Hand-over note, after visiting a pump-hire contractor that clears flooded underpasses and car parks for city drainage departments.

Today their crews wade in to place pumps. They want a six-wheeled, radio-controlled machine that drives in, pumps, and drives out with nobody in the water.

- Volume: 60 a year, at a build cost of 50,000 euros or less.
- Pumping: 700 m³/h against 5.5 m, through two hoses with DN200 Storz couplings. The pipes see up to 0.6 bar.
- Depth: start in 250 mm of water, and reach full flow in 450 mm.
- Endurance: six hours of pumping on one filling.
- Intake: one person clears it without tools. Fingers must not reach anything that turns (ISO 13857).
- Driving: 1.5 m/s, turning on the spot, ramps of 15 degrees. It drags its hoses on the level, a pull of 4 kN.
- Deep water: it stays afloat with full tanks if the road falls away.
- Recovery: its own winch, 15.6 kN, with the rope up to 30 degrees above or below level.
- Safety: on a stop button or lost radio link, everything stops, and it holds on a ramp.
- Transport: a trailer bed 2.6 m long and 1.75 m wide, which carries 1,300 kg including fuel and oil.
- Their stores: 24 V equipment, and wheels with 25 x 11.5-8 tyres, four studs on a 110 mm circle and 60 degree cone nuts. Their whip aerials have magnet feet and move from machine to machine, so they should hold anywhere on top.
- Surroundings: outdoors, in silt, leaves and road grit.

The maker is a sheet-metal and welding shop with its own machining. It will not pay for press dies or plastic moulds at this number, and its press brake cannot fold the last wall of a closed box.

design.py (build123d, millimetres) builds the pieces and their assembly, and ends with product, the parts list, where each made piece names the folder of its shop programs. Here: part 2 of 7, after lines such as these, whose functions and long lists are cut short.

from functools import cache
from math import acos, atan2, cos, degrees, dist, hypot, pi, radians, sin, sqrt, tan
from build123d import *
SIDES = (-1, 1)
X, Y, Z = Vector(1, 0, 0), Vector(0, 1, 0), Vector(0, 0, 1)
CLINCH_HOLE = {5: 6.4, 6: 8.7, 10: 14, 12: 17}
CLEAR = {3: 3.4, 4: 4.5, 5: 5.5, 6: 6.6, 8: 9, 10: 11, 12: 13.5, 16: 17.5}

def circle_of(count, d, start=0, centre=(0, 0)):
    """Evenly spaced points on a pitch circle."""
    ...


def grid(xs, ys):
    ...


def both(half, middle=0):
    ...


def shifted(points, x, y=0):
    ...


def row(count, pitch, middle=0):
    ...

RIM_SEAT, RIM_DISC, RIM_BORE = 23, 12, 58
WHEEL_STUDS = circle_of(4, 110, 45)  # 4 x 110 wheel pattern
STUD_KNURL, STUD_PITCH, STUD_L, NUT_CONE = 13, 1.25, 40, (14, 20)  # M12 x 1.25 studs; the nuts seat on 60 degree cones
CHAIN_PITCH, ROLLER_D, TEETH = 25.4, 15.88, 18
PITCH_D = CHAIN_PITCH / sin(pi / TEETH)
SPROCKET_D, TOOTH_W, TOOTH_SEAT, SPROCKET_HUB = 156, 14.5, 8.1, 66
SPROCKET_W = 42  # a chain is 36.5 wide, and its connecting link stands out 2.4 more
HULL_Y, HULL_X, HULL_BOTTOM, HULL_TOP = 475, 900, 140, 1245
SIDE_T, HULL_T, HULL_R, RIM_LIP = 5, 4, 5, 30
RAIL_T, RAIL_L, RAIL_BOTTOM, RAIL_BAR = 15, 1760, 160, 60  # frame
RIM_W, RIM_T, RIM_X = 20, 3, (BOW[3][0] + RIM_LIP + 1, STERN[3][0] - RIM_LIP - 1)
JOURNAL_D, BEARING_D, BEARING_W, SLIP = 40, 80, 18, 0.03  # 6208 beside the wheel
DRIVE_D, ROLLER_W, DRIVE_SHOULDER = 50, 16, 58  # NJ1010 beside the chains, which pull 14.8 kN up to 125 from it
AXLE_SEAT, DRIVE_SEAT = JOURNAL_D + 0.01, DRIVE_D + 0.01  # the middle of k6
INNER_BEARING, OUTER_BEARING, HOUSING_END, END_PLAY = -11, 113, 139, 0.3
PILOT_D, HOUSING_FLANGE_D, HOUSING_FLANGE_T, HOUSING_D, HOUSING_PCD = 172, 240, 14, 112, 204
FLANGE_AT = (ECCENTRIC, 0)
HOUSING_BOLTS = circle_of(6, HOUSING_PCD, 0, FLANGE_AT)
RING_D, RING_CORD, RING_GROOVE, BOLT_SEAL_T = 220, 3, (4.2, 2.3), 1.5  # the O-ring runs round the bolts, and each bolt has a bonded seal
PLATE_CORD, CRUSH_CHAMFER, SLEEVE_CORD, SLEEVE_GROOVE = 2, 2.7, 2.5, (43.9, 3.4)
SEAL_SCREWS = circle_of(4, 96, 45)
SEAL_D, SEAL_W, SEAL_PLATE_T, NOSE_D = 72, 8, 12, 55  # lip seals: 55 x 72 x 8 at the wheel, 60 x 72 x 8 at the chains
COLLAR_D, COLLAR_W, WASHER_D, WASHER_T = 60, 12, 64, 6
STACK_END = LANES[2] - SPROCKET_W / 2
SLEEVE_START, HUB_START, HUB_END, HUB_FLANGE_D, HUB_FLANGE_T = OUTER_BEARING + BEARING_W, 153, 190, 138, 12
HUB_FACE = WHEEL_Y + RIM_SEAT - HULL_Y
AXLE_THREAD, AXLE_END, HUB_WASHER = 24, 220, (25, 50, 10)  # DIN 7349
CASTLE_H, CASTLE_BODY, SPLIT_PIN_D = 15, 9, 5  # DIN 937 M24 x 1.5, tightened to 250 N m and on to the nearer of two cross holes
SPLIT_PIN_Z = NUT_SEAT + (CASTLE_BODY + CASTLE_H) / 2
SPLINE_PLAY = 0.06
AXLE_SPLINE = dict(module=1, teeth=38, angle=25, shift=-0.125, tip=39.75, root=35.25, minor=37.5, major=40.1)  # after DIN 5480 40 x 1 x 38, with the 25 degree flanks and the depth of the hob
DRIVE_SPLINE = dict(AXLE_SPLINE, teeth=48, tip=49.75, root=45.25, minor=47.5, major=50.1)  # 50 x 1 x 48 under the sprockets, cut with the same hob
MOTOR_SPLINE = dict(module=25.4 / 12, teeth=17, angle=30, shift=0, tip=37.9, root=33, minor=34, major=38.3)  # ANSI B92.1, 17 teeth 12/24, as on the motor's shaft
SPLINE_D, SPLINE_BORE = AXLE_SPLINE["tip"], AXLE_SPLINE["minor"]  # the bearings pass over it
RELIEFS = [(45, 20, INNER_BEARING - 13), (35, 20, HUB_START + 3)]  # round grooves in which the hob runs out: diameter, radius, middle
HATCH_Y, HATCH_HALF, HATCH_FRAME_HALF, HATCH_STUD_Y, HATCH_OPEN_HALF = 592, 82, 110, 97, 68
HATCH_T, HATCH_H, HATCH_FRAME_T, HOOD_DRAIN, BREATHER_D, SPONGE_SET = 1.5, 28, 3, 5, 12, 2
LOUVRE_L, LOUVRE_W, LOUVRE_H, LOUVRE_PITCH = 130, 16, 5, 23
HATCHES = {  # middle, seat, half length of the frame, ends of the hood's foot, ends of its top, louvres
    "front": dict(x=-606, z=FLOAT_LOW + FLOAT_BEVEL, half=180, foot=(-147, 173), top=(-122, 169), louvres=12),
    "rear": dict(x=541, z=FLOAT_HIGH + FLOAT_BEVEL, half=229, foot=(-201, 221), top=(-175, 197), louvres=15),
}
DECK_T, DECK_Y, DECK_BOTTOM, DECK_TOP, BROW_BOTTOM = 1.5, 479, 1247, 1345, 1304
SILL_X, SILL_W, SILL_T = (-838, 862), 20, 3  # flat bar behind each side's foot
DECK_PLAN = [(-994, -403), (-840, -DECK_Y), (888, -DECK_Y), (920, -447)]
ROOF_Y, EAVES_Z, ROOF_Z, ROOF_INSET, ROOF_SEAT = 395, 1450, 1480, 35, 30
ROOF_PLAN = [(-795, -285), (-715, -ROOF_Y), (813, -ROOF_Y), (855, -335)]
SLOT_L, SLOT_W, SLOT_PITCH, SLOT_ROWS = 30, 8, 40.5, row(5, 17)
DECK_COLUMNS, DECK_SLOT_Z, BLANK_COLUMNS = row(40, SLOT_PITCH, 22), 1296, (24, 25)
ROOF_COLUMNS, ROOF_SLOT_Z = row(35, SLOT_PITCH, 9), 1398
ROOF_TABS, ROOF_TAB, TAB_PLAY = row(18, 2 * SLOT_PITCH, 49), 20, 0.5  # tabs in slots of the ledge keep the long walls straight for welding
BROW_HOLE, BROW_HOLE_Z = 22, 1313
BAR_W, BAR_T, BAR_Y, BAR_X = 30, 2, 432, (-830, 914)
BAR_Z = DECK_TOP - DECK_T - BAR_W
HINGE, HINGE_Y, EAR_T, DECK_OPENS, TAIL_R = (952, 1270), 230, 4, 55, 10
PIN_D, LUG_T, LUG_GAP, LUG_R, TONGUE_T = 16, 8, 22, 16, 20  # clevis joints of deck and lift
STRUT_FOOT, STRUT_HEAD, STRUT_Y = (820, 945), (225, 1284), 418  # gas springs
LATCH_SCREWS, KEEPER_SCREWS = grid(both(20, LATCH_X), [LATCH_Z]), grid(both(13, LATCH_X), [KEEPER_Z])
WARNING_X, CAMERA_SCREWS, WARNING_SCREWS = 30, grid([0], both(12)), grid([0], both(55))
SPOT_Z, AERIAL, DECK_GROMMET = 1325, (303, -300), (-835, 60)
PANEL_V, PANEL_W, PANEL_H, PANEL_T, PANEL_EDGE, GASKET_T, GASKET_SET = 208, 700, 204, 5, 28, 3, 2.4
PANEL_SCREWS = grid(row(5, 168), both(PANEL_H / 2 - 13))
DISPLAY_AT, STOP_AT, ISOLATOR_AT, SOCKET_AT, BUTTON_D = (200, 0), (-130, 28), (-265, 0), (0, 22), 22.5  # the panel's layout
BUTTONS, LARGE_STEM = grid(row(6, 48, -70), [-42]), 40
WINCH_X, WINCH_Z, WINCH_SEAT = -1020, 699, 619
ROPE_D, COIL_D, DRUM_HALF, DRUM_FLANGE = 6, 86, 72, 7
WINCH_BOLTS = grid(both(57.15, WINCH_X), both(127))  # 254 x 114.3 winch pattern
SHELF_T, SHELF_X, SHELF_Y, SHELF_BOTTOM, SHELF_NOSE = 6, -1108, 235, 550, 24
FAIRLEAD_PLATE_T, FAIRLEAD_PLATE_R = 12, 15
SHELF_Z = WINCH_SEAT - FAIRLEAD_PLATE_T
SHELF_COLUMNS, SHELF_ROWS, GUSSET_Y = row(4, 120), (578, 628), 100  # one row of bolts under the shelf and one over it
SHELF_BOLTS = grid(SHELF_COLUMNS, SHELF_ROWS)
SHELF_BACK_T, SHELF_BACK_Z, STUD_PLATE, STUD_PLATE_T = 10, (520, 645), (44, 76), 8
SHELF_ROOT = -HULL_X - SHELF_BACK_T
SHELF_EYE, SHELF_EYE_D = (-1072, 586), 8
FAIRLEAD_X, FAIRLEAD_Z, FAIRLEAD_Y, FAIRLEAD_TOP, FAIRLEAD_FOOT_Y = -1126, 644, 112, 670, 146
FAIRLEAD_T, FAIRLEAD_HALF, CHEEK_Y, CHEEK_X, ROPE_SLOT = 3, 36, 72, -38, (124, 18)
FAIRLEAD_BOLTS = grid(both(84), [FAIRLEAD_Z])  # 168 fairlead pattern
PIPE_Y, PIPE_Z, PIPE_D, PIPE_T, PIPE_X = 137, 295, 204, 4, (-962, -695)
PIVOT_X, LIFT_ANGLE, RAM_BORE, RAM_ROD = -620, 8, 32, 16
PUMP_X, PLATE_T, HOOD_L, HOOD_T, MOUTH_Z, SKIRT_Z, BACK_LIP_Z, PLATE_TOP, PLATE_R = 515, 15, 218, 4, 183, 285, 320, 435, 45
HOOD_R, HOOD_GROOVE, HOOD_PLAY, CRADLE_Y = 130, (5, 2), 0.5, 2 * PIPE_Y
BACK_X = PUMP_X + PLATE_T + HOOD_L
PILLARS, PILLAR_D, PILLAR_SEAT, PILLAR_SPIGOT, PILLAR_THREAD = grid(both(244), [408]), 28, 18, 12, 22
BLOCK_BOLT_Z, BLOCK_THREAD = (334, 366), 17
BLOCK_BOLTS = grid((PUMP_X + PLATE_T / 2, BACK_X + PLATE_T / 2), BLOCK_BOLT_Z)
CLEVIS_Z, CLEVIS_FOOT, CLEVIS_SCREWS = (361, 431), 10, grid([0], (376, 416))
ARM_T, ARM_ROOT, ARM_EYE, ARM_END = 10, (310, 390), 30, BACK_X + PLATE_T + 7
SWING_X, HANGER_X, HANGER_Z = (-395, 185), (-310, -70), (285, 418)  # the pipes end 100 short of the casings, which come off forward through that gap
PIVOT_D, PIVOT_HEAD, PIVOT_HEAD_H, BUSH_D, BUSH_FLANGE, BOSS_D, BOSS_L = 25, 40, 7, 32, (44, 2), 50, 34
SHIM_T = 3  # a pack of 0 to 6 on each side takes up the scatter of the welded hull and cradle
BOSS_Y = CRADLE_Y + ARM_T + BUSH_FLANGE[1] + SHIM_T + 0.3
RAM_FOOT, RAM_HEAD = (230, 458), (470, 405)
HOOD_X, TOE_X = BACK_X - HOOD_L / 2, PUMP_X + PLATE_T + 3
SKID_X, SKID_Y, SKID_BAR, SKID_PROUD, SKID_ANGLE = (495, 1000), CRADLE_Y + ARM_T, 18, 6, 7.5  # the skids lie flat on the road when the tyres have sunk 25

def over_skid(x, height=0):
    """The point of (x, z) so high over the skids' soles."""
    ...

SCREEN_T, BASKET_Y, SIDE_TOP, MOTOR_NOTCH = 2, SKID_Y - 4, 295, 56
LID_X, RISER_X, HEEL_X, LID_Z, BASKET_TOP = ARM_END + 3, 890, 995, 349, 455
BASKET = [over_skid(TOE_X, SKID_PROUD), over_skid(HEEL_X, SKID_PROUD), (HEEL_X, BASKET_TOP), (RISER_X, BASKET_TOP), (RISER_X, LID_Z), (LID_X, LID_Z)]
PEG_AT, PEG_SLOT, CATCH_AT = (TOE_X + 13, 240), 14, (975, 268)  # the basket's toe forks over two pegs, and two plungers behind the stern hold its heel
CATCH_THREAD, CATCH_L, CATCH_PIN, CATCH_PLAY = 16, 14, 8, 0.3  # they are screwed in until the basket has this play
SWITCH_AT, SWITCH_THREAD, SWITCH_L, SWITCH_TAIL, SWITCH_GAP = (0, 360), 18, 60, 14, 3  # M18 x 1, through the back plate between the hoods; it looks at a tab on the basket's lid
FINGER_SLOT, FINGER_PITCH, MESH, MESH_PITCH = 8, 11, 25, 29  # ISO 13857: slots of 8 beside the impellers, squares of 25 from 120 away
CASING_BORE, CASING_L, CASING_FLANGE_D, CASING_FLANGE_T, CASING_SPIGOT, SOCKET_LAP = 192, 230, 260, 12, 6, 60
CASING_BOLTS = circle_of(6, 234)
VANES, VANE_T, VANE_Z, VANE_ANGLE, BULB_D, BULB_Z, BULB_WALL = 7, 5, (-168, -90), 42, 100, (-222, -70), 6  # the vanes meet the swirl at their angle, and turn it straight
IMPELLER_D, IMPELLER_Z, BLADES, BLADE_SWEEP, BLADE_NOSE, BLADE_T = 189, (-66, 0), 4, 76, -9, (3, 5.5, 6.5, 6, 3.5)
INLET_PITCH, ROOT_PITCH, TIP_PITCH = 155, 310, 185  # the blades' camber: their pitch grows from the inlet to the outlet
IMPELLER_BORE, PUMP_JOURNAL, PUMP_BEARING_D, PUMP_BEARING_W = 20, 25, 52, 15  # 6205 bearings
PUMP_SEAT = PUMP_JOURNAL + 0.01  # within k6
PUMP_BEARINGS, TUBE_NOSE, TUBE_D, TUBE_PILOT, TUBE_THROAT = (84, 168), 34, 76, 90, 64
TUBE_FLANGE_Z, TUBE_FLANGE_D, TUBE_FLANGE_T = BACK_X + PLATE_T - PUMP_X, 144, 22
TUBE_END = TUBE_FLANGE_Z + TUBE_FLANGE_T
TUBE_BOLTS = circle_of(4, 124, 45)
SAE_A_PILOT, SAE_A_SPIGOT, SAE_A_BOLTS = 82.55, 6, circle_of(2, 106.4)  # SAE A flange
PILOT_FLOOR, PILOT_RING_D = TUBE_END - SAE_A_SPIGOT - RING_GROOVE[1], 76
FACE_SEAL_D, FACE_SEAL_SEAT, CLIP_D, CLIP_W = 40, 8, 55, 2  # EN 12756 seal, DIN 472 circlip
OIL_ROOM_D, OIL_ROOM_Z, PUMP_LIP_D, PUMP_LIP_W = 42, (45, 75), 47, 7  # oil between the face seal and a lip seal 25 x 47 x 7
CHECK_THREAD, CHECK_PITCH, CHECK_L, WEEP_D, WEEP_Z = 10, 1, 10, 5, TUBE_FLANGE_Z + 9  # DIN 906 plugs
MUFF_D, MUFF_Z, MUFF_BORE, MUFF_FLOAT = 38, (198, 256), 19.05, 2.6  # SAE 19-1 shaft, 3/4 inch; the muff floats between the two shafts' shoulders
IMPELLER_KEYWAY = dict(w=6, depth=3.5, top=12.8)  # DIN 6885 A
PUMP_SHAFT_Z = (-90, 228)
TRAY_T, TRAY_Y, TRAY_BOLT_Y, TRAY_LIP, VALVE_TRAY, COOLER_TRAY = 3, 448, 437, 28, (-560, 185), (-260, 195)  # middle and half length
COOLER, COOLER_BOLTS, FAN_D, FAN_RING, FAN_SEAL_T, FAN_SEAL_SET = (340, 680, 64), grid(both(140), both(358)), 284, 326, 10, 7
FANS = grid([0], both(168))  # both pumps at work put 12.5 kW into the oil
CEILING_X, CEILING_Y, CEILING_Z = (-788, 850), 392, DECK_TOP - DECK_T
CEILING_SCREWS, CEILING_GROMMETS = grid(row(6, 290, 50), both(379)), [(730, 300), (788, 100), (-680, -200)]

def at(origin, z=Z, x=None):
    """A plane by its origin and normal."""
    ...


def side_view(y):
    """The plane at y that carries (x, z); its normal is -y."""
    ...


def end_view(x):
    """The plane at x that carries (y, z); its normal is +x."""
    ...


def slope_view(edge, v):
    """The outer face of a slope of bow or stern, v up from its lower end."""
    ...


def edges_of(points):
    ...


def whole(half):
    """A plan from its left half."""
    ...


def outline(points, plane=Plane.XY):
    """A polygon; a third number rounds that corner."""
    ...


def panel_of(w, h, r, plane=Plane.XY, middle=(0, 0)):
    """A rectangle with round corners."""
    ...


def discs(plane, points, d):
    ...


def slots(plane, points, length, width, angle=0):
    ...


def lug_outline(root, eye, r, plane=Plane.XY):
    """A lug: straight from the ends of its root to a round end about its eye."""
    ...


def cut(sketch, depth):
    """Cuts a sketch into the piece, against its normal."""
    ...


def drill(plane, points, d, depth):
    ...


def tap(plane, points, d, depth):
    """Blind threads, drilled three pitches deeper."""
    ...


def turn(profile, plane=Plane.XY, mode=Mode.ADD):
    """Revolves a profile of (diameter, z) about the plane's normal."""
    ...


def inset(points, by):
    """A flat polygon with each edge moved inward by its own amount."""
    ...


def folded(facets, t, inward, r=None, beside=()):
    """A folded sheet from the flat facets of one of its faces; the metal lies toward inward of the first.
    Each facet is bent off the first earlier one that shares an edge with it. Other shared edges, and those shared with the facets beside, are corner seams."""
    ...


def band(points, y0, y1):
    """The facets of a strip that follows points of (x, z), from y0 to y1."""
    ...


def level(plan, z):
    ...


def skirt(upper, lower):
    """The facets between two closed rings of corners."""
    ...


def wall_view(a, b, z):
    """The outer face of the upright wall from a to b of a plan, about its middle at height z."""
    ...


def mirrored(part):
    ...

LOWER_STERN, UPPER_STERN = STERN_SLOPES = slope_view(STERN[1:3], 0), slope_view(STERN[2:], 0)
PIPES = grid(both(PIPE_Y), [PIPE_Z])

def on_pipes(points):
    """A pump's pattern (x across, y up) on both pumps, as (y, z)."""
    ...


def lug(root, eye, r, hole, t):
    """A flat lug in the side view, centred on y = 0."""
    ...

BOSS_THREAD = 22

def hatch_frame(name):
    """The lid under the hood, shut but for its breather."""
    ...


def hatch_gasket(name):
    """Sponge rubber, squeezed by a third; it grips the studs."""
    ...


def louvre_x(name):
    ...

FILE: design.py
def louvre_wedge(x, z):
    """What one louvre raises above a face at z; it opens toward the stern."""
    a, b, half, h = x + LOUVRE_W / 2, x - LOUVRE_W / 2, LOUVRE_L / 2, LOUVRE_H
    with BuildPart() as wedge:
        extrude(outline([(a, z), (a, z + h), (b, z)], side_view(-half)), amount=-LOUVRE_L)
        for way in SIDES:
            split(bisect_by=at((a, way * half, z), Vector(0, way / h, 1 / h), X), keep=Keep.BOTTOM)
    return wedge.part


def plain_hood(name):
    """Its stern wall ends short of the lid, and lets out the rain."""
    h = HATCHES[name]
    top, foot = (level([(x0, -HATCH_HALF), (x1, -HATCH_HALF), (x1, HATCH_HALF), (x0, HATCH_HALF)], z) for (x0, x1), z in ((h["top"], HATCH_H), (h["foot"], -HATCH_T)))
    stern = slope_view([(h["foot"][1], -HATCH_T), (h["top"][1], HATCH_H)], 0)
    with BuildPart() as hood:
        add(folded([top, *skirt(top, foot)], HATCH_T, -Z, beside=[foot]))
        cut(outline(grid([-HATCH_HALF], (HATCH_T + HOOD_DRAIN, 0)) + grid([HATCH_HALF], (0, HATCH_T + HOOD_DRAIN)), stern.offset(0.1)), HATCH_T + 0.2)
    return hood.part


def hatch_hood(name):
    raised, hollow = ([louvre_wedge(x, z) for x in louvre_x(name)] for z in (HATCH_H, HATCH_H - HATCH_T))
    with BuildPart() as hood:
        add(plain_hood(name))
        add(raised)
        add(hollow, mode=Mode.SUBTRACT)
    return hood.part


def make_front_hatch_frame():
    return hatch_frame("front")


def make_rear_hatch_frame():
    return hatch_frame("rear")


def make_front_hatch_gasket():
    return hatch_gasket("front")


def make_rear_hatch_gasket():
    return hatch_gasket("rear")


def make_front_hatch_hood():
    return hatch_hood("front")


def make_rear_hatch_hood():
    return hatch_hood("rear")


# ---------------------------------------------------------------- Vent deck: steel, as the aerial's magnet foot holds on it

ROOF_TOP = [(p.X, p.Y) for p in inset(whole(ROOF_PLAN), [ROOF_INSET] * 8)]


def bevel_view(k):
    """The outer face of the roof's bevel over wall k, about its middle: y along it, x down it."""
    wall = wall_view(*edges_of(whole(ROOF_PLAN))[k], EAVES_Z)
    down = wall.z_dir * ROOF_INSET - Z * (ROOF_Z - EAVES_Z)
    return at(wall.origin - down / 2, down.cross(wall.x_dir), down)


CAMERA_SEATS = [bevel_view(7), bevel_view(3)]
WARNING_SEATS = [at(seat.origin + X * (WARNING_X - seat.origin.X), seat.z_dir, seat.x_dir) for seat in (bevel_view(1), bevel_view(5))]


def deck_slots():
    """Five rows; the end columns have three, and two columns keep only their upper two."""
    ends = (0, len(DECK_COLUMNS) - 1)
    rows = lambda k: SLOT_ROWS[1:4] if k in ends else SLOT_ROWS[3:] if k in BLANK_COLUMNS else SLOT_ROWS
    return [(x, DECK_SLOT_Z + v) for k, x in enumerate(DECK_COLUMNS) for v in rows(k)]


def deck_facets():
    """The lower tier's ledges, of sides, brow and tail, and its eight walls."""
    plan = whole(DECK_PLAN)
    top, opening = level(plan, DECK_TOP), level([tuple(p) for p in inset(whole(ROOF_PLAN), [ROOF_SEAT] * 8)], DECK_TOP)
    ledges = [[top[k] for k in corners] + [opening[k] for k in reversed(corners)] for corners in ((1, 2), (5, 6), (6, 7, 0, 1), (2, 3, 4, 5))]
    return ledges, skirt(top, [(x, y, BROW_BOTTOM if x == DECK_PLAN[0][0] else DECK_BOTTOM) for x, y in plan])


def make_left_deck_side():
    ledges, walls = deck_facets()
    with BuildPart() as side:
        add(folded([walls[1], ledges[0]], DECK_T, Y, beside=[*ledges[2:], walls[0], walls[2]]))
        cut(slots(side_view(-DECK_Y), deck_slots(), SLOT_L, SLOT_W), DECK_T)
        drill(side_view(-DECK_Y), KEEPER_SCREWS, CLEAR[5], DECK_T)
        drill(Plane.XY.offset(DECK_TOP), CEILING_SCREWS, CLINCH_HOLE[5], DECK_T)
        with Locations(*((x, DECK_T / 2 - ROOF_Y, DECK_TOP - DECK_T / 2) for x in ROOF_TABS)):
            Box(ROOF_TAB + TAB_PLAY, DECK_T + TAB_PLAY, DECK_T, mode=Mode.SUBTRACT)
    return side.part


def make_right_deck_side():
    return mirrored(make_left_deck_side())


def deck_end(ledge, middle):
    """A ledge with the end wall and the two cut corners beside it."""
    (ledges, walls), edges, corners = deck_facets(), edges_of(whole(DECK_PLAN)), (middle - 1, (middle + 1) % 8)
    with BuildPart() as end:
        add(folded([ledges[ledge], walls[middle], *(walls[k] for k in corners)], DECK_T, -Z, beside=[*ledges[:2], walls[1], walls[5]]))
        for k in corners:
            drill(wall_view(*edges[k], BROW_HOLE_Z), [(0, 0)], BROW_HOLE, DECK_T)
    return end.part


def make_deck_brow():
    with BuildPart() as brow:
        add(deck_end(2, 7))
        drill(wall_view(*edges_of(whole(DECK_PLAN))[7], SPOT_Z), [(0, 0)], CLEAR[8], DECK_T)
        drill(Plane.XY.offset(DECK_TOP), [DECK_GROMMET], 16, DECK_T)
    return brow.part


def make_deck_tail():
    return deck_end(3, 3)


def roof_facets():
    """The upper tier's top, its eight bevels and its eight walls."""
    top, eaves, foot = level(ROOF_TOP, ROOF_Z), level(whole(ROOF_PLAN), EAVES_Z), level(whole(ROOF_PLAN), DECK_TOP)
    return top, skirt(top, eaves), skirt(eaves, foot)


def make_roof():
    top, bevels, walls = roof_facets()
    with BuildPart() as roof:
        add(folded([top, bevels.pop(5), bevels.pop(1)], DECK_T, -Z, beside=bevels + walls))
        for seat in WARNING_SEATS:
            drill(seat, WARNING_SCREWS, CLEAR[5], DECK_T)
            drill(seat, [(0, 0)], 16, DECK_T)
    return roof.part


def make_roof_wall():
    top, bevels, walls = roof_facets()
    with BuildPart() as wall:
        add(folded([walls.pop(1)], DECK_T, Y, beside=bevels + walls))
        cut(slots(side_view(-ROOF_Y), grid(ROOF_COLUMNS, [ROOF_SLOT_Z + v for v in SLOT_ROWS]), SLOT_L, SLOT_W), DECK_T)
        with Locations(*((x, DECK_T / 2 - ROOF_Y, DECK_TOP - DECK_T / 2) for x in ROOF_TABS)):
            Box(ROOF_TAB, DECK_T, DECK_T)
    return wall.part


def roof_cap(middle, inward):
    """An end wall and its two cut corners, each with its bevel; it carries a camera."""
    top, bevels, walls = roof_facets()
    three = (middle, middle - 1, (middle + 1) % 8)
    with BuildPart() as cap:
        add(folded([ring[k] for ring in (walls, bevels) for k in three], DECK_T, inward, beside=[top, *(ring[k] for ring in (walls, bevels) for k in (1, 5))]))
        drill(bevel_view(middle), CAMERA_SCREWS, CLEAR[5], DECK_T)
    return cap.part


def make_front_roof_cap():
    with BuildPart() as cap:
        add(roof_cap(7, X))
        for k in (0, 6):
            cut(slots(wall_view(*edges_of(whole(ROOF_PLAN))[k], ROOF_SLOT_Z), grid(row(3, SLOT_PITCH), SLOT_ROWS), SLOT_L, SLOT_W), DECK_T)
    return cap.part


def make_rear_roof_cap():
    with BuildPart() as cap:
        add(roof_cap(3, -X))
        drill(wall_view(*edges_of(whole(ROOF_PLAN))[3], ROOF_SLOT_Z), [(0, 0)], 16, DECK_T)
    return cap.part


def make_deck_ceiling():
    """Parts the lower tier, which feeds the engine bay, from the upper, which feeds the oil cooler"""
    top = Plane.XY.offset(CEILING_Z)
    with BuildPart() as ceiling:
        extrude(panel_of(CEILING_X[1] - CEILING_X[0], 2 * CEILING_Y, 10, top, (sum(CEILING_X) / 2, 0)), amount=-DECK_T)
        drill(top, shifted(FANS, COOLER_TRAY[0]), FAN_D, DECK_T)
        drill(top, CEILING_SCREWS, CLEAR[5] + 1.5, DECK_T)
        drill(top, CEILING_GROMMETS, 16, DECK_T)
    return ceiling.part


def make_fan_seal():
    """Sponge rubber under the ceiling; the shut deck squeezes it on the cooler's shroud."""
    with BuildPart() as seal:
        extrude(discs(Plane.XY, [(0, 0)], FAN_RING), amount=-FAN_SEAL_T)
        drill(Plane.XY, [(0, 0)], FAN_D + 2, FAN_SEAL_T)
    return seal.part


def box_section(length):
    with BuildPart() as bar:
        extrude(panel_of(BAR_W, BAR_W, 2 * BAR_T, end_view(-length / 2)), amount=length)
        cut(panel_of(BAR_W - 2 * BAR_T, BAR_W - 2 * BAR_T, BAR_T, end_view(length / 2)), length)
    return bar.part


LONG_BAR_L, CROSS_BAR_L = BAR_X[1] - BAR_X[0], 2 * BAR_Y - BAR_W


def make_deck_long_bar():
    return box_section(LONG_BAR_L)


def make_deck_cross_bar():
    return box_section(CROSS_BAR_L)


def make_hinge_ear():
    """Its tail lies along the stern's slope, and meets it when the deck is open."""
    slope = UPPER_STERN
    reach = (slope.to_local_coords(Vector(HINGE[0], 0, HINGE[1])).Z - TAIL_R) / sin(radians(DECK_OPENS))
    tip = (HINGE[0] - slope.y_dir.X * reach, HINGE[1] - slope.y_dir.Z * reach)
    flanks = [(HINGE[0] + s * slope.z_dir.X * LUG_R, HINGE[1] + s * slope.z_dir.Z * LUG_R) for s in SIDES]
    with BuildPart() as ear:
        extrude(lug_outline(grid([DECK_PLAN[3][0]], (DECK_BOTTOM + 10, DECK_TOP - 6)), HINGE, LUG_R + 2, side_view(-EAR_T / 2)), amount=-EAR_T)
        extrude(lug_outline(flanks, tip, TAIL_R, side_view(-EAR_T / 2)), amount=-EAR_T)
        drill(side_view(-EAR_T / 2), [HINGE], PIN_D + 0.3, EAR_T)
    return ear.part


def make_strut_tab():
    return lug([(STRUT_HEAD[0] - 30, BAR_Z), (STRUT_HEAD[0] + 30, BAR_Z)], STRUT_HEAD, LUG_R, 8, LUG_T)


def make_deck_sill():
    with BuildPart() as sill:
        block(SILL_X, both(SILL_W / 2), both(SILL_T / 2))
    return sill.part


def make_deck_seal():
    """Sponge rubber under the deck's sill; the hull's rim squeezes it by a third."""
    with BuildPart() as seal:
        extrude(panel_of(RIM_X[1] - RIM_X[0] - 20, RIM_W - 4, 2), amount=GASKET_T)
    return seal.part


PIN_GRIP, PIN_GROOVE, PIN_CLIP = 2 * LUG_T + LUG_GAP + 0.4, 12, 1.35  # groove for a DIN 6799 clip
CLEVIS_PIN = [(0, 4), (PIN_D + 8, 4, 1), (PIN_D + 8, 0), (PIN_D, 0), (PIN_D, -PIN_GRIP), (PIN_GROOVE, -PIN_GRIP), (PIN_GROOVE, -PIN_GRIP - PIN_CLIP), (PIN_D, -PIN_GRIP - PIN_CLIP), (PIN_D, -PIN_GRIP - 6, 1), (0, -PIN_GRIP - 6)]


def make_clevis_pin():
    with BuildPart() as pin:
        turn(CLEVIS_PIN)
    return pin.part


# ---------------------------------------------------------------- Bow fittings

PANEL_PORTS, POWER_PORTS = [DISPLAY_AT, STOP_AT, *BUTTONS], [ISOLATOR_AT, SOCKET_AT]


def make_control_panel():
    with BuildPart() as plate:
        extrude(panel_of(PANEL_W, PANEL_H, 12), amount=-PANEL_T)
        drill(Plane.XY, PANEL_SCREWS, CLEAR[6], PANEL_T)
        drill(Plane.XY, PANEL_PORTS, BUTTON_D, PANEL_T)  # 22 mm controls, IEC 60947-5-1
        drill(Plane.XY, POWER_PORTS, LARGE_STEM + 0.5, PANEL_T)
    return plate.part


def make_panel_gasket():
    with BuildPart() as gasket:
        extrude(panel_of(PANEL_W, PANEL_H, 12), amount=-GASKET_T)
        cut(panel_of(PANEL_W - 2 * PANEL_EDGE, PANEL_H - 2 * PANEL_EDGE, 10), GASKET_T)
        drill(Plane.XY, PANEL_SCREWS, CLEAR[6], GASKET_T)
    return gasket.part


def make_winch_shelf():
    top = level([(SHELF_X, -SHELF_Y), (SHELF_ROOT, -SHELF_Y), (SHELF_ROOT, SHELF_Y), (SHELF_X, SHELF_Y)], SHELF_Z)
    hem = [(x, y, SHELF_Z - SHELF_NOSE if x == SHELF_X else SHELF_BOTTOM) for x, y, _ in top]
    with BuildPart() as shelf:
        add(folded([top, *skirt(top, hem)[::2]], SHELF_T, -Z, 1.5 * SHELF_T))
        drill(Plane.XY.offset(SHELF_Z), WINCH_BOLTS, CLEAR[10], SHELF_T)
        for y in (-SHELF_Y, SHELF_Y - SHELF_T):
            drill(side_view(y), [SHELF_EYE], SHELF_EYE_D, SHELF_T)
    return shelf.part


def make_shelf_back():
    """The shelf's flange; its heel bears on the bow just over the floor."""
    low, high = SHELF_BACK_Z
    half = [(GUSSET_Y + 40, low, 10), (SHELF_Y + 6, SHELF_BOTTOM - 6, 6), (SHELF_Y + 6, SHELF_Z + 6, 6), (SHELF_COLUMNS[-1] + 20, high, 10)]
    with BuildPart() as back:
        extrude(outline(half + [(-y, z, r) for y, z, r in reversed(half)], end_view(-HULL_X)), amount=-SHELF_BACK_T)
        drill(end_view(-HULL_X), SHELF_BOLTS, CLEAR[12] + 1, SHELF_BACK_T)
    return back.part


def make_stud_plate():
    """Two bolts are welded into it, tight all round their heads. It is bedded on the doubler in polyurethane sealant, which seals the holes and parts the metals."""
    with BuildPart() as plate:
        extrude(panel_of(*STUD_PLATE, 6, end_view(0), (0, sum(SHELF_ROWS) / 2)), amount=STUD_PLATE_T)
        drill(end_view(STUD_PLATE_T), grid([0], SHELF_ROWS), 12.5, STUD_PLATE_T)
    return plate.part


def make_shelf_gusset():
    top, heel, corner = SHELF_Z - SHELF_T, SHELF_BACK_Z[0] + 4, 8
    with BuildPart() as gusset:
        extrude(outline([(SHELF_ROOT, heel), (SHELF_ROOT, top - corner), (SHELF_ROOT - corner, top), (SHELF_X + 10, top), (SHELF_X + 10, top - 10)], side_view(0)), amount=SHELF_BACK_T / 2, both=True)
    return gusset.part


def make_fairlead_plate():
    """Its foot lies under the winch, and narrows to the upright that carries the fairlead."""
    neck = FAIRLEAD_X + FAIRLEAD_PLATE_T + FAIRLEAD_PLATE_R + 2
    foot = level(whole([(FAIRLEAD_X, -FAIRLEAD_Y), (neck, -FAIRLEAD_Y), (WINCH_X - 74, -FAIRLEAD_FOOT_Y), (WINCH_X + 80, -FAIRLEAD_FOOT_Y)]), SHELF_Z)
    back = end_view(FAIRLEAD_X + FAIRLEAD_PLATE_T)
    with BuildPart() as plate:
        add(folded([foot, *band(grid([FAIRLEAD_X], (SHELF_Z, FAIRLEAD_TOP)), *both(FAIRLEAD_Y))], FAIRLEAD_PLATE_T, Z, FAIRLEAD_PLATE_R))
        fillet(plate.edges().filter_by(Axis.X).group_by(Axis.Z)[-1], 10)
        drill(Plane.XY.offset(WINCH_SEAT), WINCH_BOLTS, CLEAR[10], FAIRLEAD_PLATE_T)
        drill(back, FAIRLEAD_BOLTS, CLEAR[8], FAIRLEAD_PLATE_T)
        cut(slots(back, [(0, FAIRLEAD_Z + ROPE_D)], *ROPE_SLOT), FAIRLEAD_PLATE_T)
    return plate.part


# ---------------------------------------------------------------- Axle cartridges and chain drive

HOUSING_START = -SIDE_T - RAIL_T
HOUSING_FLANGE = [(0, HOUSING_START), (PILOT_D - 0.1, HOUSING_START, 1), (PILOT_D - 0.1, 0), (HOUSING_FLANGE_D, 0, 0.5), (HOUSING_FLANGE_D, HOUSING_FLANGE_T, 1), (0, HOUSING_FLANGE_T)]
HOUSING_BARREL = [(0, HOUSING_FLANGE_T), (HOUSING_D + 30, HOUSING_FLANGE_T), (HOUSING_D, HOUSING_FLANGE_T + 30), (HOUSING_D, HOUSING_END, 1), (0, HOUSING_END)]
HOUSING_BORE = [(BEARING_D + 2 * CRUSH_CHAMFER, HOUSING_END), (BEARING_D, HOUSING_END - CRUSH_CHAMFER), (BEARING_D, INNER_BEARING), (SEAL_D, INNER_BEARING), (SEAL_D, HOUSING_START + 0.8), (SEAL_D + 1.6, HOUSING_START)]
SEAL_END = HOUSING_END + SEAL_PLATE_T

SEAL_PLATE = [(68, SLEEVE_START + END_PLAY), (BEARING_D - 0.1, SLEEVE_START + END_PLAY, 0.5), (BEARING_D - 0.1, HOUSING_END), (HOUSING_D, HOUSING_END, 0.5), (HOUSING_D, SEAL_END, 1), (SEAL_D, SEAL_END, 0.8), (SEAL_D, SEAL_END - SEAL_W), (68, SEAL_END - SEAL_W)]
SPLINES = [(DRIVE_SPLINE, (STACK_END + 1, RELIEFS[0][2])), (AXLE_SPLINE, (RELIEFS[1][2], HUB_END - 1))]
ROLLER_END = INNER_BEARING + ROLLER_W
AXLE_SHAFT = [(0, STACK_END + 1), (DRIVE_SPLINE["tip"], STACK_END + 1, 1), (DRIVE_SPLINE["tip"], RELIEFS[0][2] - 2), (DRIVE_SEAT, RELIEFS[0][2]), (DRIVE_SEAT, ROLLER_END), (DRIVE_SHOULDER, ROLLER_END, 0.5), (DRIVE_SHOULDER, ROLLER_END + 5), (48, ROLLER_END + 25),
              (48, OUTER_BEARING, 0.5), (AXLE_SEAT, OUTER_BEARING), (AXLE_SEAT, RELIEFS[1][2]), (SPLINE_D, RELIEFS[1][2] + 2), (SPLINE_D, HUB_END - 1, 1), (AXLE_THREAD, HUB_END - 1), (AXLE_THREAD, AXLE_END, 1.5), (0, AXLE_END)]
PIN_HOLES = [at(way * AXLE_THREAD / 2 + Z * SPLIT_PIN_Z, way) for way in (X, Y)]
SEAL_SLEEVE = [(SLEEVE_GROOVE[0], SLEEVE_START), (NOSE_D, SLEEVE_START, 1), (NOSE_D, HUB_START, 0.5), (JOURNAL_D + 0.06, HUB_START, 0.5), (JOURNAL_D + 0.06, SLEEVE_START + SLEEVE_GROOVE[1], 0.5), (SLEEVE_GROOVE[0], SLEEVE_START + SLEEVE_GROOVE[1])]
WHEEL_HUB = [(SPLINE_BORE, HUB_START, 1), (NOSE_D, HUB_START, 1), (NOSE_D, HUB_START + 3), (NOSE_D + 14, HUB_FACE - HUB_FLANGE_T), (HUB_FLANGE_D, HUB_FACE - HUB_FLANGE_T, 1), (HUB_FLANGE_D, HUB_FACE, 1), (RIM_BORE - 0.2, HUB_FACE), (RIM_BORE - 0.2, HUB_END, 1), (SPLINE_BORE, HUB_END, 1)]
END_THREAD = 28


def sleeve(bore, outside, z0, z1):
    return [(bore, z0, 0.5), (outside, z0, 0.5), (outside, z1, 0.5), (bore, z1, 0.5)]


def sprocket_blank(bore):
    half = [(bore, SPROCKET_W / 2, 1), (SPROCKET_HUB, SPROCKET_W / 2, 1), (SPROCKET_HUB, TOOTH_W / 2 + 1), (SPROCKET_HUB + 2, TOOTH_W / 2), (SPROCKET_D - 16, TOOTH_W / 2), (SPROCKET_D, TOOTH_W / 2 - 2)]
    return [(d, -z, *chamfer) for d, z, *chamfer in half] + half[::-1]


SLIP_BORE = DRIVE_D + 0.1
CHAIN_SPACER = sleeve(SLIP_BORE, COLLAR_D, *both(SPROCKET_W / 2))
THRUST_COLLAR = sleeve(SLIP_BORE, COLLAR_D, 0, COLLAR_W)


def flank(spline, tooth, way, d, play=0):
    """The point at diameter d on one flank of a tooth of a spline."""
    involute, pressure, teeth = lambda a: tan(a) - a, radians(spline["angle"]), spline["teeth"]
    half = (pi / 2 + 2 * spline["shift"] * tan(pressure)) / teeth + involute(pressure) - involute(acos(spline["module"] * teeth * cos(pressure) / d)) + 2 * play / d
    return circle_of(1, d, degrees(2 * pi * tooth / teeth + way * half))[0]


def socket_of(spline):
    """The outline of the broach."""
    levels = (spline["minor"] - 0.2, (spline["minor"] + spline["major"]) / 2, spline["major"])
    return [flank(spline, k, way, d, SPLINE_PLAY) for k in range(spline["teeth"]) for way in SIDES for d in levels[::-way]]


def spline_gaps(spline, z0, z1):
    """Cuts the gaps of a spline into a shaft."""
    levels = (spline["root"], (spline["root"] + spline["tip"]) / 2, spline["tip"] + 0.3)
    with BuildSketch(Plane.XY.offset(z1)) as gaps:
        for k in range(spline["teeth"]):
            with BuildLine():
                flanks = [ThreePointArc(*(flank(spline, k + (way < 0), way, d) for d in levels)) for way in SIDES]
                for end in (0, 1):
                    Line(*(arc @ end for arc in flanks))
            make_face()
    cut(gaps.sketch, z1 - z0)


def spline_socket(spline, z0, z1):
    cut(outline(socket_of(spline), Plane.XY.offset(z1)), z1 - z0)


def key_seat(key, way, bore):
    """A round-ended pocket on the +x side of a shaft."""
    cut(slots(at((bore / 2, 0, 0), X, Z), [(key[0], 0)], key[1], way["w"]), way["depth"])


def keyway(way, z0, z1):
    cut(outline(grid([0], both(way["w"] / 2))[::-1] + grid([way["top"]], both(way["w"] / 2)), Plane.XY.offset(z1)), z1 - z0)


def make_axle_housing():
    """Flange and pilot are eccentric to the bearings."""
    flange = at((*FLANGE_AT, 0), Z, X)
    with BuildPart() as housing:
        turn(HOUSING_FLANGE, flange)
        turn(HOUSING_BARREL)
        turn([(0, HOUSING_END), *HOUSING_BORE, (0, HOUSING_START)], mode=Mode.SUBTRACT)
        turn([(RING_D, 0), (RING_D + 2 * RING_GROOVE[0], 0), (RING_D + 2 * RING_GROOVE[0], RING_GROOVE[1]), (RING_D, RING_GROOVE[1])], flange, Mode.SUBTRACT)
        drill(Plane.XY.offset(HOUSING_FLANGE_T), HOUSING_BOLTS, CLEAR[10], HOUSING_FLANGE_T)
        tap(Plane.XY.offset(HOUSING_END), SEAL_SCREWS, 6, 16)
    return housing.part


def make_seal_plate():
    with BuildPart() as plate:
        turn(SEAL_PLATE)
        drill(Plane.XY.offset(SEAL_END), SEAL_SCREWS, CLEAR[6], SEAL_PLATE_T)
    return plate.part


def make_seal_sleeve():
    """The lip seal runs on it, and its O-ring shuts the way along the shaft."""
    with BuildPart() as track:
        turn(SEAL_SLEEVE)
    return track.part


def make_axle_shaft():
    """From bar that is supplied quenched and tempered. With a side's rated torque on one wheel, the neck by the chains bears 175 MPa."""
    with BuildPart() as shaft:
        turn(AXLE_SHAFT)
        for d, r, z in RELIEFS:
            with Locations((0, 0, z)):
                Torus(d / 2 + r, r, mode=Mode.SUBTRACT)
        tap(at((0, 0, STACK_END + 1), -Z), [(0, 0)], 12, END_THREAD)
        for spline, ends in SPLINES:
            spline_gaps(spline, *ends)
        for mouth in PIN_HOLES:
            drill(mouth, [(0, 0)], SPLIT_PIN_D, AXLE_THREAD)
    return shaft.part


def make_wheel_hub():
    with BuildPart() as hub:
        turn(WHEEL_HUB)
        spline_socket(AXLE_SPLINE, HUB_START, HUB_END)
        drill(Plane.XY.offset(HUB_FACE), WHEEL_STUDS, STUD_KNURL, HUB_FLANGE_T)
    return hub.part


def tooth_outline():
    """Roller seats joined by flanks about the neighbouring rollers, run out past the tip circle."""
    rollers = [Vector(*p) for p in circle_of(TEETH, PITCH_D)]
    with BuildSketch() as teeth:
        with BuildLine():
            for before, here, after in zip([rollers[-1], *rollers], rollers, [*rollers[1:], rollers[0]]):
                chord, middle = (after - here).normalized(), (here + after) / 2
                point = middle + middle.normalized() * sqrt((CHAIN_PITCH - TOOTH_SEAT) ** 2 - (CHAIN_PITCH / 2) ** 2)
                ThreePointArc(here + (before - here).normalized() * TOOTH_SEAT, here - here.normalized() * TOOTH_SEAT, here + chord * TOOTH_SEAT)
                RadiusArc(here + chord * TOOTH_SEAT, point, TOOTH_SEAT - CHAIN_PITCH)
                RadiusArc(point, after - chord * TOOTH_SEAT, TOOTH_SEAT - CHAIN_PITCH)
        make_face()
    return teeth.sketch


def sprocket_for(spline):
    with BuildPart() as sprocket:
        turn(sprocket_blank(spline["minor"]))
        extrude(tooth_outline(), amount=SPROCKET_W, both=True, mode=Mode.INTERSECT)
        spline_socket(spline, *both(SPROCKET_W / 2))
    return sprocket.part


def make_sprocket():
    return sprocket_for(DRIVE_SPLINE)


def make_motor_sprocket():
    return sprocket_for(MOTOR_SPLINE)


def make_thrust_collar():
    """The inner lip seal runs on it, and keeps the bilge out of the bearings."""
    with BuildPart() as collar:
        turn(THRUST_COLLAR)
    return collar.part


def make_chain_spacer():
    with BuildPart() as spacer:
        turn(CHAIN_SPACER)
    return spacer.part


def make_end_washer():
    with BuildPart() as washer:
        extrude(discs(Plane.XY, [(0, 0)], WASHER_D), amount=WASHER_T)
        drill(Plane.XY.offset(WASHER_T), [(0, 0)], CLEAR[12], WASHER_T)
    return washer.part


# ---------------------------------------------------------------- Pump cradle, pumps and outlets


# The pumps stand in a bolted block with no weld: two plates, which two spigoted pillars hold in line. It is bolted between the welded cradle's arms
GROOVE_R, GROOVE_DROP = HOOD_R + HOOD_T / 2, 6
PLATE_EDGES = [at((PLATE_T / 2, s * CRADLE_Y, 0), s * Y, -s * X) for s in SIDES]
PILLAR_END = [(PILLAR_D, HOOD_L / 2, 0.5), (PILLAR_SEAT - 2 * SLIP, HOOD_L / 2), (PILLAR_SEAT - 2 * SLIP, HOOD_L / 2 + PILLAR_SPIGOT, 1), (0, HOOD_L / 2 + PILLAR_SPIGOT)]
PUMP_PILLAR = [(d, -z, *edge) for d, z, *edge in reversed(PILLAR_END)] + PILLAR_END


def plate_blank(bottom, bore, stock=0):
    """A seat for each pump, with a boss under it; stock is left on the two edges that the arms are bolted to."""
    half = CRADLE_Y + stock
    with BuildPart() as plate:
        extrude(outline([(-CRADLE_Y, bottom), (CRADLE_Y, bottom), (CRADLE_Y, PLATE_TOP, PLATE_R), (-CRADLE_Y, PLATE_TOP, PLATE_R)], end_view(0)), amount=PLATE_T)
        extrude(outline([(-half, bottom), (half, bottom), (half, PLATE_TOP - PLATE_R), (-half, PLATE_TOP - PLATE_R)], end_view(0)), amount=PLATE_T)
        extrude(discs(end_view(0), PIPES, TUBE_FLANGE_D), amount=PLATE_T)
        drill(end_view(PLATE_T), PIPES, bore, PLATE_T)
    return plate.part


def block_plate(blank, inner):
    """With the pillars' seats, the threads in its edges, and the hoods' grooves in the face at x = inner."""
    with BuildPart() as plate:
        add(plate_blank(*blank))
        drill(end_view(PLATE_T), PILLARS, PILLAR_SEAT, PLATE_T)
        with BuildSketch(end_view(inner)):
            for pipe in PIPES:
                with BuildLine(mode=Mode.PRIVATE):
                    arch = CenterArc(pipe, GROOVE_R, -GROOVE_DROP, 180 + 2 * GROOVE_DROP)
                SlotArc(arch, HOOD_GROOVE[0])
        extrude(amount=HOOD_GROOVE[1], both=True, mode=Mode.SUBTRACT)
        for edge in PLATE_EDGES:
            tap(edge, grid([0], BLOCK_BOLT_Z), 8, BLOCK_THREAD)
    return plate.part


PUMP_PLATE, BACK_PLATE = (MOUTH_Z, PIPE_D), (BACK_LIP_Z, TUBE_PILOT)


def make_pump_plate():
    with BuildPart() as plate:
        add(block_plate(PUMP_PLATE, PLATE_T))
        drill(end_view(PLATE_T), on_pipes(CASING_BOLTS), 8, PLATE_T)
        drill(end_view(PLATE_T), CLEVIS_SCREWS, 10, PLATE_T)
    return plate.part


def make_back_plate():
    """Open beside the shafts, so that the basket's heel feeds the pumps too."""
    with BuildPart() as plate:
        add(block_plate(BACK_PLATE, 0))
        drill(end_view(PLATE_T), on_pipes(TUBE_BOLTS), 10, PLATE_T)
        drill(end_view(PLATE_T), [SWITCH_AT], SWITCH_THREAD, PLATE_T)
    return plate.part


def make_pump_pillar():
    with BuildPart() as pillar:
        turn(PUMP_PILLAR)
        for s in SIDES:
            tap(at(s * Z * PILLAR_END[-1][1], s * Z), [(0, 0)], 10, PILLAR_THREAD)
    return pillar.part


def make_intake_hood():
    """Turns the water from the basket into the impeller, and keeps the air out; its ends are bedded in the plates' grooves in polyurethane sealant."""
    drop = PIPE_Z - SKIRT_Z
    with BuildPart() as hood:
        with BuildSketch(end_view(-HOOD_L / 2 - HOOD_GROOVE[1])):
            for r, mode in ((HOOD_R + HOOD_T, Mode.ADD), (HOOD_R, Mode.SUBTRACT)):
                with BuildSketch(mode=mode):
                    with BuildLine():
                        Polyline((-r, drop), (-r, 0), (r, 0), (r, drop))
                        ThreePointArc((r, drop), (0, drop + r), (-r, drop))
                    make_face()
        extrude(amount=HOOD_L + 2 * HOOD_GROOVE[1] - HOOD_PLAY)
    return hood.part


def make_cradle_arm():
    with BuildPart() as arm:
        add(lug(grid([ARM_END], ARM_ROOT), (PIVOT_X, PIPE_Z), ARM_EYE, BUSH_D, ARM_T))
        drill(side_view(-ARM_T / 2), BLOCK_BOLTS, CLEAR[8] + 1, ARM_T)
    return arm.part


def make_pipe_hanger():
    """Ties the cradle's arms to its pipes. Its two saddles are open below, and take the tube as it comes."""
    low, high = HANGER_Z
    with BuildPart() as hanger:
        extrude(outline([(-CRADLE_Y, low), (CRADLE_Y, low), (CRADLE_Y, high, 60), (-CRADLE_Y, high, 60)], end_view(0)), amount=SIDE_T)
        drill(end_view(SIDE_T), PIPES, PIPE_D, SIDE_T)
        for pipe in PIPES:
            cut(panel_of(PIPE_D + 8, 60, 3, end_view(SIDE_T), pipe), SIDE_T)
    return hanger.part


def make_cradle_skid():
    """Sets the cradle on the road, and guides the basket, which bears none of that load. The pump block's bolts hold it, so that it can be renewed."""
    (nose, tail), (low, high), leg = SKID_X, (ARM_ROOT[0] - 15, BLOCK_BOLT_Z[1] + 14), both(12, BACK_X + PLATE_T / 2)
    start, end = PEG_AT[0] + 14, CATCH_AT[0] - 25
    with BuildPart() as skid:
        extrude(outline([(*over_skid(nose), 20), (*over_skid(tail), 15), (tail, CATCH_AT[1] + 20, 15), (ARM_END, high, 10), (nose, high, 10)], side_view(0)), amount=-ARM_T)
        for (x0, z0), (x1, z1) in (((start, low), (leg[0], low)), ((leg[1], BLOCK_BOLT_Z[0] - 14), (end, CATCH_AT[1] + 14))):
            cut(outline([(*over_skid(x0, SKID_BAR), 8), (*over_skid(x1, SKID_BAR), 8), (x1, z1, 8), (x0, z0, 8)], side_view(0)), ARM_T)
        drill(side_view(0), BLOCK_BOLTS, CLEAR[8] + 1, ARM_T)
        drill(side_view(0), [PEG_AT], 8, ARM_T)
        drill(side_view(0), [CATCH_AT], CATCH_THREAD, ARM_T)
    return skid.part


def clevis_outline(plane=Plane.XY):
    return lug_outline([(PUMP_X - CLEVIS_FOOT, CLEVIS_Z[0]), *grid([PUMP_X], CLEVIS_Z), (PUMP_X - CLEVIS_FOOT, CLEVIS_Z[1])], RAM_HEAD, LUG_R + 4, plane)


def make_ram_clevis():
    """Takes the lift cylinder's rod, and is screwed to the pump plate."""
    half, foot = LUG_T + LUG_GAP / 2, PUMP_X - CLEVIS_FOOT
    with BuildPart() as clevis:
        extrude(clevis_outline(side_view(0)), amount=half, both=True)
        block((RAM_FOOT[0], foot), both(LUG_GAP / 2), CLEVIS_Z, mode=Mode.SUBTRACT)
        drill(side_view(-half), [RAM_HEAD], PIN_D + 0.3, 2 * half)
        drill(end_view(PUMP_X), CLEVIS_SCREWS, CLEAR[10], CLEVIS_FOOT)
    return clevis.part


def mesh(plane, points):
    with BuildSketch(plane) as squares:
        with Locations(*points):
            RectangleRounded(MESH, MESH, 3)
    return squares.sketch


MESH_COLUMNS = row(19, MESH_PITCH)


def make_intake_screen():
    """Bottom and heel of a basket round both pumps, with 0.1 m2 of openings for each besides those that face the road; it slides off aft to be cleared."""
    bottom, heel = (slope_view(edge, 0) for edge in edges_of(BASKET)[:2])
    with BuildPart() as screen:
        add(folded(band(BASKET[:3], *both(BASKET_Y)), SCREEN_T, Z))
        cut(slots(bottom, grid(row(49, FINGER_PITCH), [53]), 92, FINGER_SLOT, 90), SCREEN_T)
        cut(mesh(bottom, grid(MESH_COLUMNS, row(12, MESH_PITCH, 282))), SCREEN_T)
        cut(mesh(heel, grid(MESH_COLUMNS, row(6, MESH_PITCH, dist(*BASKET[1:3]) / 2))), SCREEN_T)
    return screen.part


def make_screen_lid():
    """Steps down to the motors, whose ports stand in its two notches."""
    (top, riser, lid), reach = (slope_view(edge, dist(*edge) / 2) for edge in edges_of(BASKET)[2:5]), RISER_X - LID_X
    with BuildPart() as screen:
        add(folded(band([(HEEL_X - SCREEN_T, BASKET_TOP), *BASKET[3:]], *both(BASKET_Y)), SCREEN_T, -Z))
        for face in (top, riser):
            cut(mesh(face, grid(MESH_COLUMNS, row(3, MESH_PITCH))), SCREEN_T)
        cut(mesh(lid, grid([y for y in MESH_COLUMNS if abs(abs(y) - PIPE_Y) > MOTOR_NOTCH + MESH / 2 + 4], row(3, MESH_PITCH))), SCREEN_T)
        for y in both(PIPE_Y):
            cut(panel_of(2 * MOTOR_NOTCH, 2 * (reach - 10), 8, lid, (y, reach / 2)), SCREEN_T)
    return screen.part


def make_switch_tab():
    """Stands on the front edge of the basket's lid, where the safety switch sees it; it passes under the motors' cable."""
    with BuildPart() as tab:
        extrude(outline([(-15, LID_Z), (15, LID_Z), (15, LID_Z + 24, 5), (-15, LID_Z + 24, 5)], end_view(LID_X)), amount=3)
    return tab.part


def make_screen_side():
    """Welded to the basket: a flared fork at its toe, and the plunger's hole at its heel."""
    top, half = SKIRT_Z + 2, MESH / 2 + 5
    squares = [(x, z) for x, z in grid(row(7, MESH_PITCH, (LID_X + HEEL_X) / 2), row(7, MESH_PITCH, LID_Z)) if (z + half < LID_Z or x - half > RISER_X) and dist((x, z), CATCH_AT) > MESH_PITCH]
    with BuildPart() as side:
        extrude(outline([*BASKET, (LID_X, SIDE_TOP, 4), (TOE_X, SIDE_TOP, 4)], side_view(0)), amount=-SCREEN_T)
        for x in row(17, FINGER_PITCH, HOOD_X + 14):
            low = over_skid(x, SKID_BAR - 3)[1]
            cut(slots(side_view(0), [(x, (low + top) / 2)], top - low, FINGER_SLOT, 90), SCREEN_T)
        cut(mesh(side_view(0), squares), SCREEN_T)
        cut(slots(side_view(0), [(TOE_X, PEG_AT[1])], 2 * (PEG_AT[0] + 1 - TOE_X) + PEG_SLOT, PEG_SLOT), SCREEN_T)
        cut(outline([*grid([TOE_X], both(PEG_SLOT - 2, PEG_AT[1]))[::-1], PEG_AT], side_view(0)), SCREEN_T)
        drill(side_view(0), [CATCH_AT], CATCH_PIN + 2 * CATCH_PLAY, SCREEN_T)
    return side.part


PIVOT_LENGTH = BOSS_Y - CRADLE_Y + SHIM_T + 0.2
PIVOT_PIN = [(0, PIVOT_LENGTH + PIVOT_HEAD_H), (PIVOT_HEAD, PIVOT_LENGTH + PIVOT_HEAD_H, 1), (PIVOT_HEAD, PIVOT_LENGTH), (PIVOT_D - 0.1, PIVOT_LENGTH), (PIVOT_D - 0.1, 0, 0.5), (16, 0), (16, 3 - BOSS_THREAD, 1.5), (0, 3 - BOSS_THREAD)]
BUSH_BORE = PIVOT_D + 0.15  # it closes by 0.1 when pressed in, and a little in water
PIVOT_BUSH = [(BUSH_BORE, -BUSH_FLANGE[1], 0.5), (BUSH_FLANGE[0], -BUSH_FLANGE[1]), (BUSH_FLANGE[0], 0), (BUSH_D + 0.09, 0), (BUSH_D + 0.09, ARM_T, 0.5), (BUSH_BORE, ARM_T, 0.5)]
PIVOT_FLATS, PIVOT_FLAT_H = 32, 5


def make_pivot_pin():
    with BuildPart() as pin:
        turn(PIVOT_PIN)
        with BuildSketch(Plane.XY.offset(PIVOT_LENGTH + PIVOT_HEAD_H)):
            Rectangle(PIVOT_HEAD, PIVOT_HEAD)
            Rectangle(PIVOT_HEAD, PIVOT_FLATS, mode=Mode.SUBTRACT)
        extrude(amount=-PIVOT_FLAT_H, mode=Mode.SUBTRACT)
    return pin.part


def make_pivot_bush():
    with BuildPart() as bush:
        turn(PIVOT_BUSH)
    return bush.part


CASING_D, VANE_BORE, SEAT_END = PIPE_D + 2, CASING_BORE - 2, SOCKET_LAP + 5 - CASING_L  # as cast
PUMP_CASING = [(VANE_BORE, -CASING_L, 1), (PIPE_D, -CASING_L, 2), (PIPE_D, SEAT_END), (CASING_D, SEAT_END + 3), (CASING_D, -CASING_FLANGE_T - 3), (CASING_D + 6, -CASING_FLANGE_T), (CASING_FLANGE_D, -CASING_FLANGE_T), (CASING_FLANGE_D, 0),
               (PIPE_D - 0.1, 0), (PIPE_D - 0.1, CASING_SPIGOT, 0.5), (CASING_BORE, CASING_SPIGOT, 2), (CASING_BORE, IMPELLER_Z[0]), (VANE_BORE, IMPELLER_Z[0] - 3)]
BULB = [(0, BULB_Z[0]), (24, BULB_Z[0]), (BULB_D, VANE_Z[0] - 4), (BULB_D, BULB_Z[1]), (BULB_D - 2 * BULB_WALL, BULB_Z[1]), (BULB_D - 2 * BULB_WALL, VANE_Z[0] - 2), (21, BULB_Z[0] + 5, 3), (0, BULB_Z[0] + 5)]
VANE_R = (VANE_Z[1] - VANE_Z[0]) / sin(radians(VANE_ANGLE))
VANE_SPAN = (BULB_D / 2 - 5, VANE_BORE / 2 + 2)
ROOT_R, BLADE_ROOT_R = 1.5, 2.5


def roots(part, d, z0, z1):
    """The edges on a cylinder of diameter d about z, between two heights."""
    return part.edges().filter_by(lambda e: all(abs(hypot(p.X, p.Y) - d / 2) < 0.01 and z0 < p.Z < z1 for p in e.positions([0, 0.4, 1])))


def camber(f, aside=0):
    """The point of (y, z) beside a vane's camber line, from its tail at 0 to its nose at 1."""
    a = radians(VANE_ANGLE) * f
    return ((VANE_R + aside) * cos(a) - VANE_R * (1 + cos(radians(VANE_ANGLE))) / 2, VANE_Z[0] + (VANE_R + aside) * sin(a))


def round_the_bulb(section):
    """A section across the flow, from the bulb to the wall, once for each vane."""
    prism = Solid.extrude(section.faces()[0], X * (VANE_SPAN[1] - VANE_SPAN[0]))
    return [prism.rotate(Axis.Z, 360 * (k + 0.5) / VANES) for k in range(VANES)]


def casing_body(profile):
    """The ring in which the impeller runs, with curved guide vanes and their bulb behind it. Its flange is flat below, to lie close to the road."""
    with BuildSketch(end_view(VANE_SPAN[0])) as vane:
        with BuildLine():
            back, belly = (ThreePointArc(*(camber(f, way * VANE_T / 2) for f in (0, 0.5, 1))) for way in (1, -1))
            TangentArc(back @ 1, belly @ 1, tangent=back % 1)
            Line(back @ 0, belly @ 0)
        make_face()
    with BuildPart() as casing:
        turn(profile)
        split(bisect_by=at((0, MOUTH_Z - PIPE_Z, 0), Y))
        turn(BULB)
        add(round_the_bulb(vane.sketch))
        for d in (BULB_D, VANE_BORE):
            fillet(roots(casing, d, VANE_Z[0] - 3, VANE_Z[1] + 4), ROOT_R)
    return casing.part


def make_pump_casing():
    with BuildPart() as casing:
        add(casing_body(PUMP_CASING))
        drill(Plane.XY, CASING_BOLTS, CLEAR[8], CASING_FLANGE_T)
    return casing.part


IMPELLER_HUB = [(IMPELLER_BORE, IMPELLER_Z[0], 0.5), (40, IMPELLER_Z[0]), (44, -14, 2), (BULB_D - 16, -14, 2), (BULB_D - 14, IMPELLER_Z[0]), (BULB_D, IMPELLER_Z[0]), (BULB_D, IMPELLER_Z[1], 4), (IMPELLER_BORE, IMPELLER_Z[1], 0.5)]


def blades(sections, length=1):
    """A solid along each blade, through five sections from its nose; a section is drawn in diameter and height over the camber line."""
    def height(d, f):
        outlet = ROOT_PITCH + (TIP_PITCH - ROOT_PITCH) * (d - BULB_D) / (IMPELLER_D - BULB_D)
        return BLADE_NOSE - BLADE_SWEEP / 360 * f * (INLET_PITCH + (outlet - INLET_PITCH) * f / 2)

    rungs = [outline([(d / 2, height(d, f) + z, *r) for d, z, *r in section], Plane.XZ).wire().moved(Rot(0, 0, (0.5 - f) * BLADE_SWEEP)) for f, section in zip(row(5, length / 4, 0.5), sections)]
    return [Solid.make_loft(rungs).rotate(Axis.Z, 360 * k / BLADES) for k in range(BLADES)]


def blade_section(t, tip_d):
    """Its foot lies within the hub, and blends into it."""
    foot, reach = BULB_D - 1, t / 2 + BLADE_ROOT_R + 1
    half = [(BULB_D - 8, reach), (foot, reach), (foot, t / 2, BLADE_ROOT_R), (tip_d, t / 2)]
    return half + [(d, -z, *r) for d, z, *r in reversed(half)]


def impeller_body(hub, tip_d):
    with BuildPart() as impeller:
        add(blades([blade_section(t, tip_d + 10) for t in BLADE_T]))
        Cylinder(tip_d / 2, 2 * CASING_L, rotation=(0, 0, 180 / BLADES), mode=Mode.INTERSECT)
        turn(hub, at((0, 0, 0), Z, (*circle_of(1, 2, 180 / BLADES)[0], 0)))
    return impeller.part


def make_impeller():
    with BuildPart() as impeller:
        add(impeller_body(IMPELLER_HUB, IMPELLER_D))
        keyway(IMPELLER_KEYWAY, *IMPELLER_Z)
    return impeller.part


CLIP_Z = PUMP_BEARINGS[1] + PUMP_BEARING_W + END_PLAY
BEARING_TUBE = [(FACE_SEAL_D, TUBE_NOSE, 1), (TUBE_D, TUBE_NOSE, 6), (TUBE_D, BACK_X - PUMP_X - 10), (TUBE_PILOT - 0.1, BACK_X - PUMP_X), (TUBE_PILOT - 0.1, TUBE_FLANGE_Z), (TUBE_FLANGE_D, TUBE_FLANGE_Z, 0.5), (TUBE_FLANGE_D, TUBE_END, 1),
                (SAE_A_PILOT + 0.05, TUBE_END, 0.5), (SAE_A_PILOT + 0.05, PILOT_FLOOR), (TUBE_THROAT, PILOT_FLOOR, 1), (TUBE_THROAT, CLIP_Z + 7), (PUMP_BEARING_D, CLIP_Z + 7, 1),
                (PUMP_BEARING_D, PUMP_BEARINGS[0]), (PUMP_LIP_D, PUMP_BEARINGS[0], 0.5), (PUMP_LIP_D, OIL_ROOM_Z[1]), (OIL_ROOM_D, OIL_ROOM_Z[1]), (OIL_ROOM_D, OIL_ROOM_Z[0]), (32, OIL_ROOM_Z[0]),
                (32, TUBE_NOSE + FACE_SEAL_SEAT), (FACE_SEAL_D, TUBE_NOSE + FACE_SEAL_SEAT)]
CLIP_GROOVE = (CLIP_Z, CLIP_Z + CLIP_W + 0.15)
OIL_ROOM_PORTS = [at((0, s * TUBE_D / 2, sum(OIL_ROOM_Z) / 2), s * Y, X) for s in SIDES]
WEEP_PORT = at((0, -TUBE_FLANGE_D / 2, WEEP_Z), -Y, X)
PUMP_SHAFT = [(0, PUMP_SHAFT_Z[0]), (16, PUMP_SHAFT_Z[0], 1.5), (16, IMPELLER_Z[0] + 1), (IMPELLER_BORE - SLIP, IMPELLER_Z[0] + 1, 0.5), (IMPELLER_BORE - SLIP, 0), (PUMP_SEAT, 0, 0.5), (PUMP_SEAT, PUMP_BEARINGS[0] + PUMP_BEARING_W), (31, PUMP_BEARINGS[0] + PUMP_BEARING_W, 0.5),
              (31, PUMP_BEARINGS[1], 0.5), (PUMP_SEAT, PUMP_BEARINGS[1]), (PUMP_SEAT, MUFF_Z[0], 0.5), (MUFF_BORE - SLIP, MUFF_Z[0]), (MUFF_BORE - SLIP, PUMP_SHAFT_Z[1], 1), (0, PUMP_SHAFT_Z[1])]
MUFF = sleeve(MUFF_BORE, MUFF_D, *MUFF_Z)
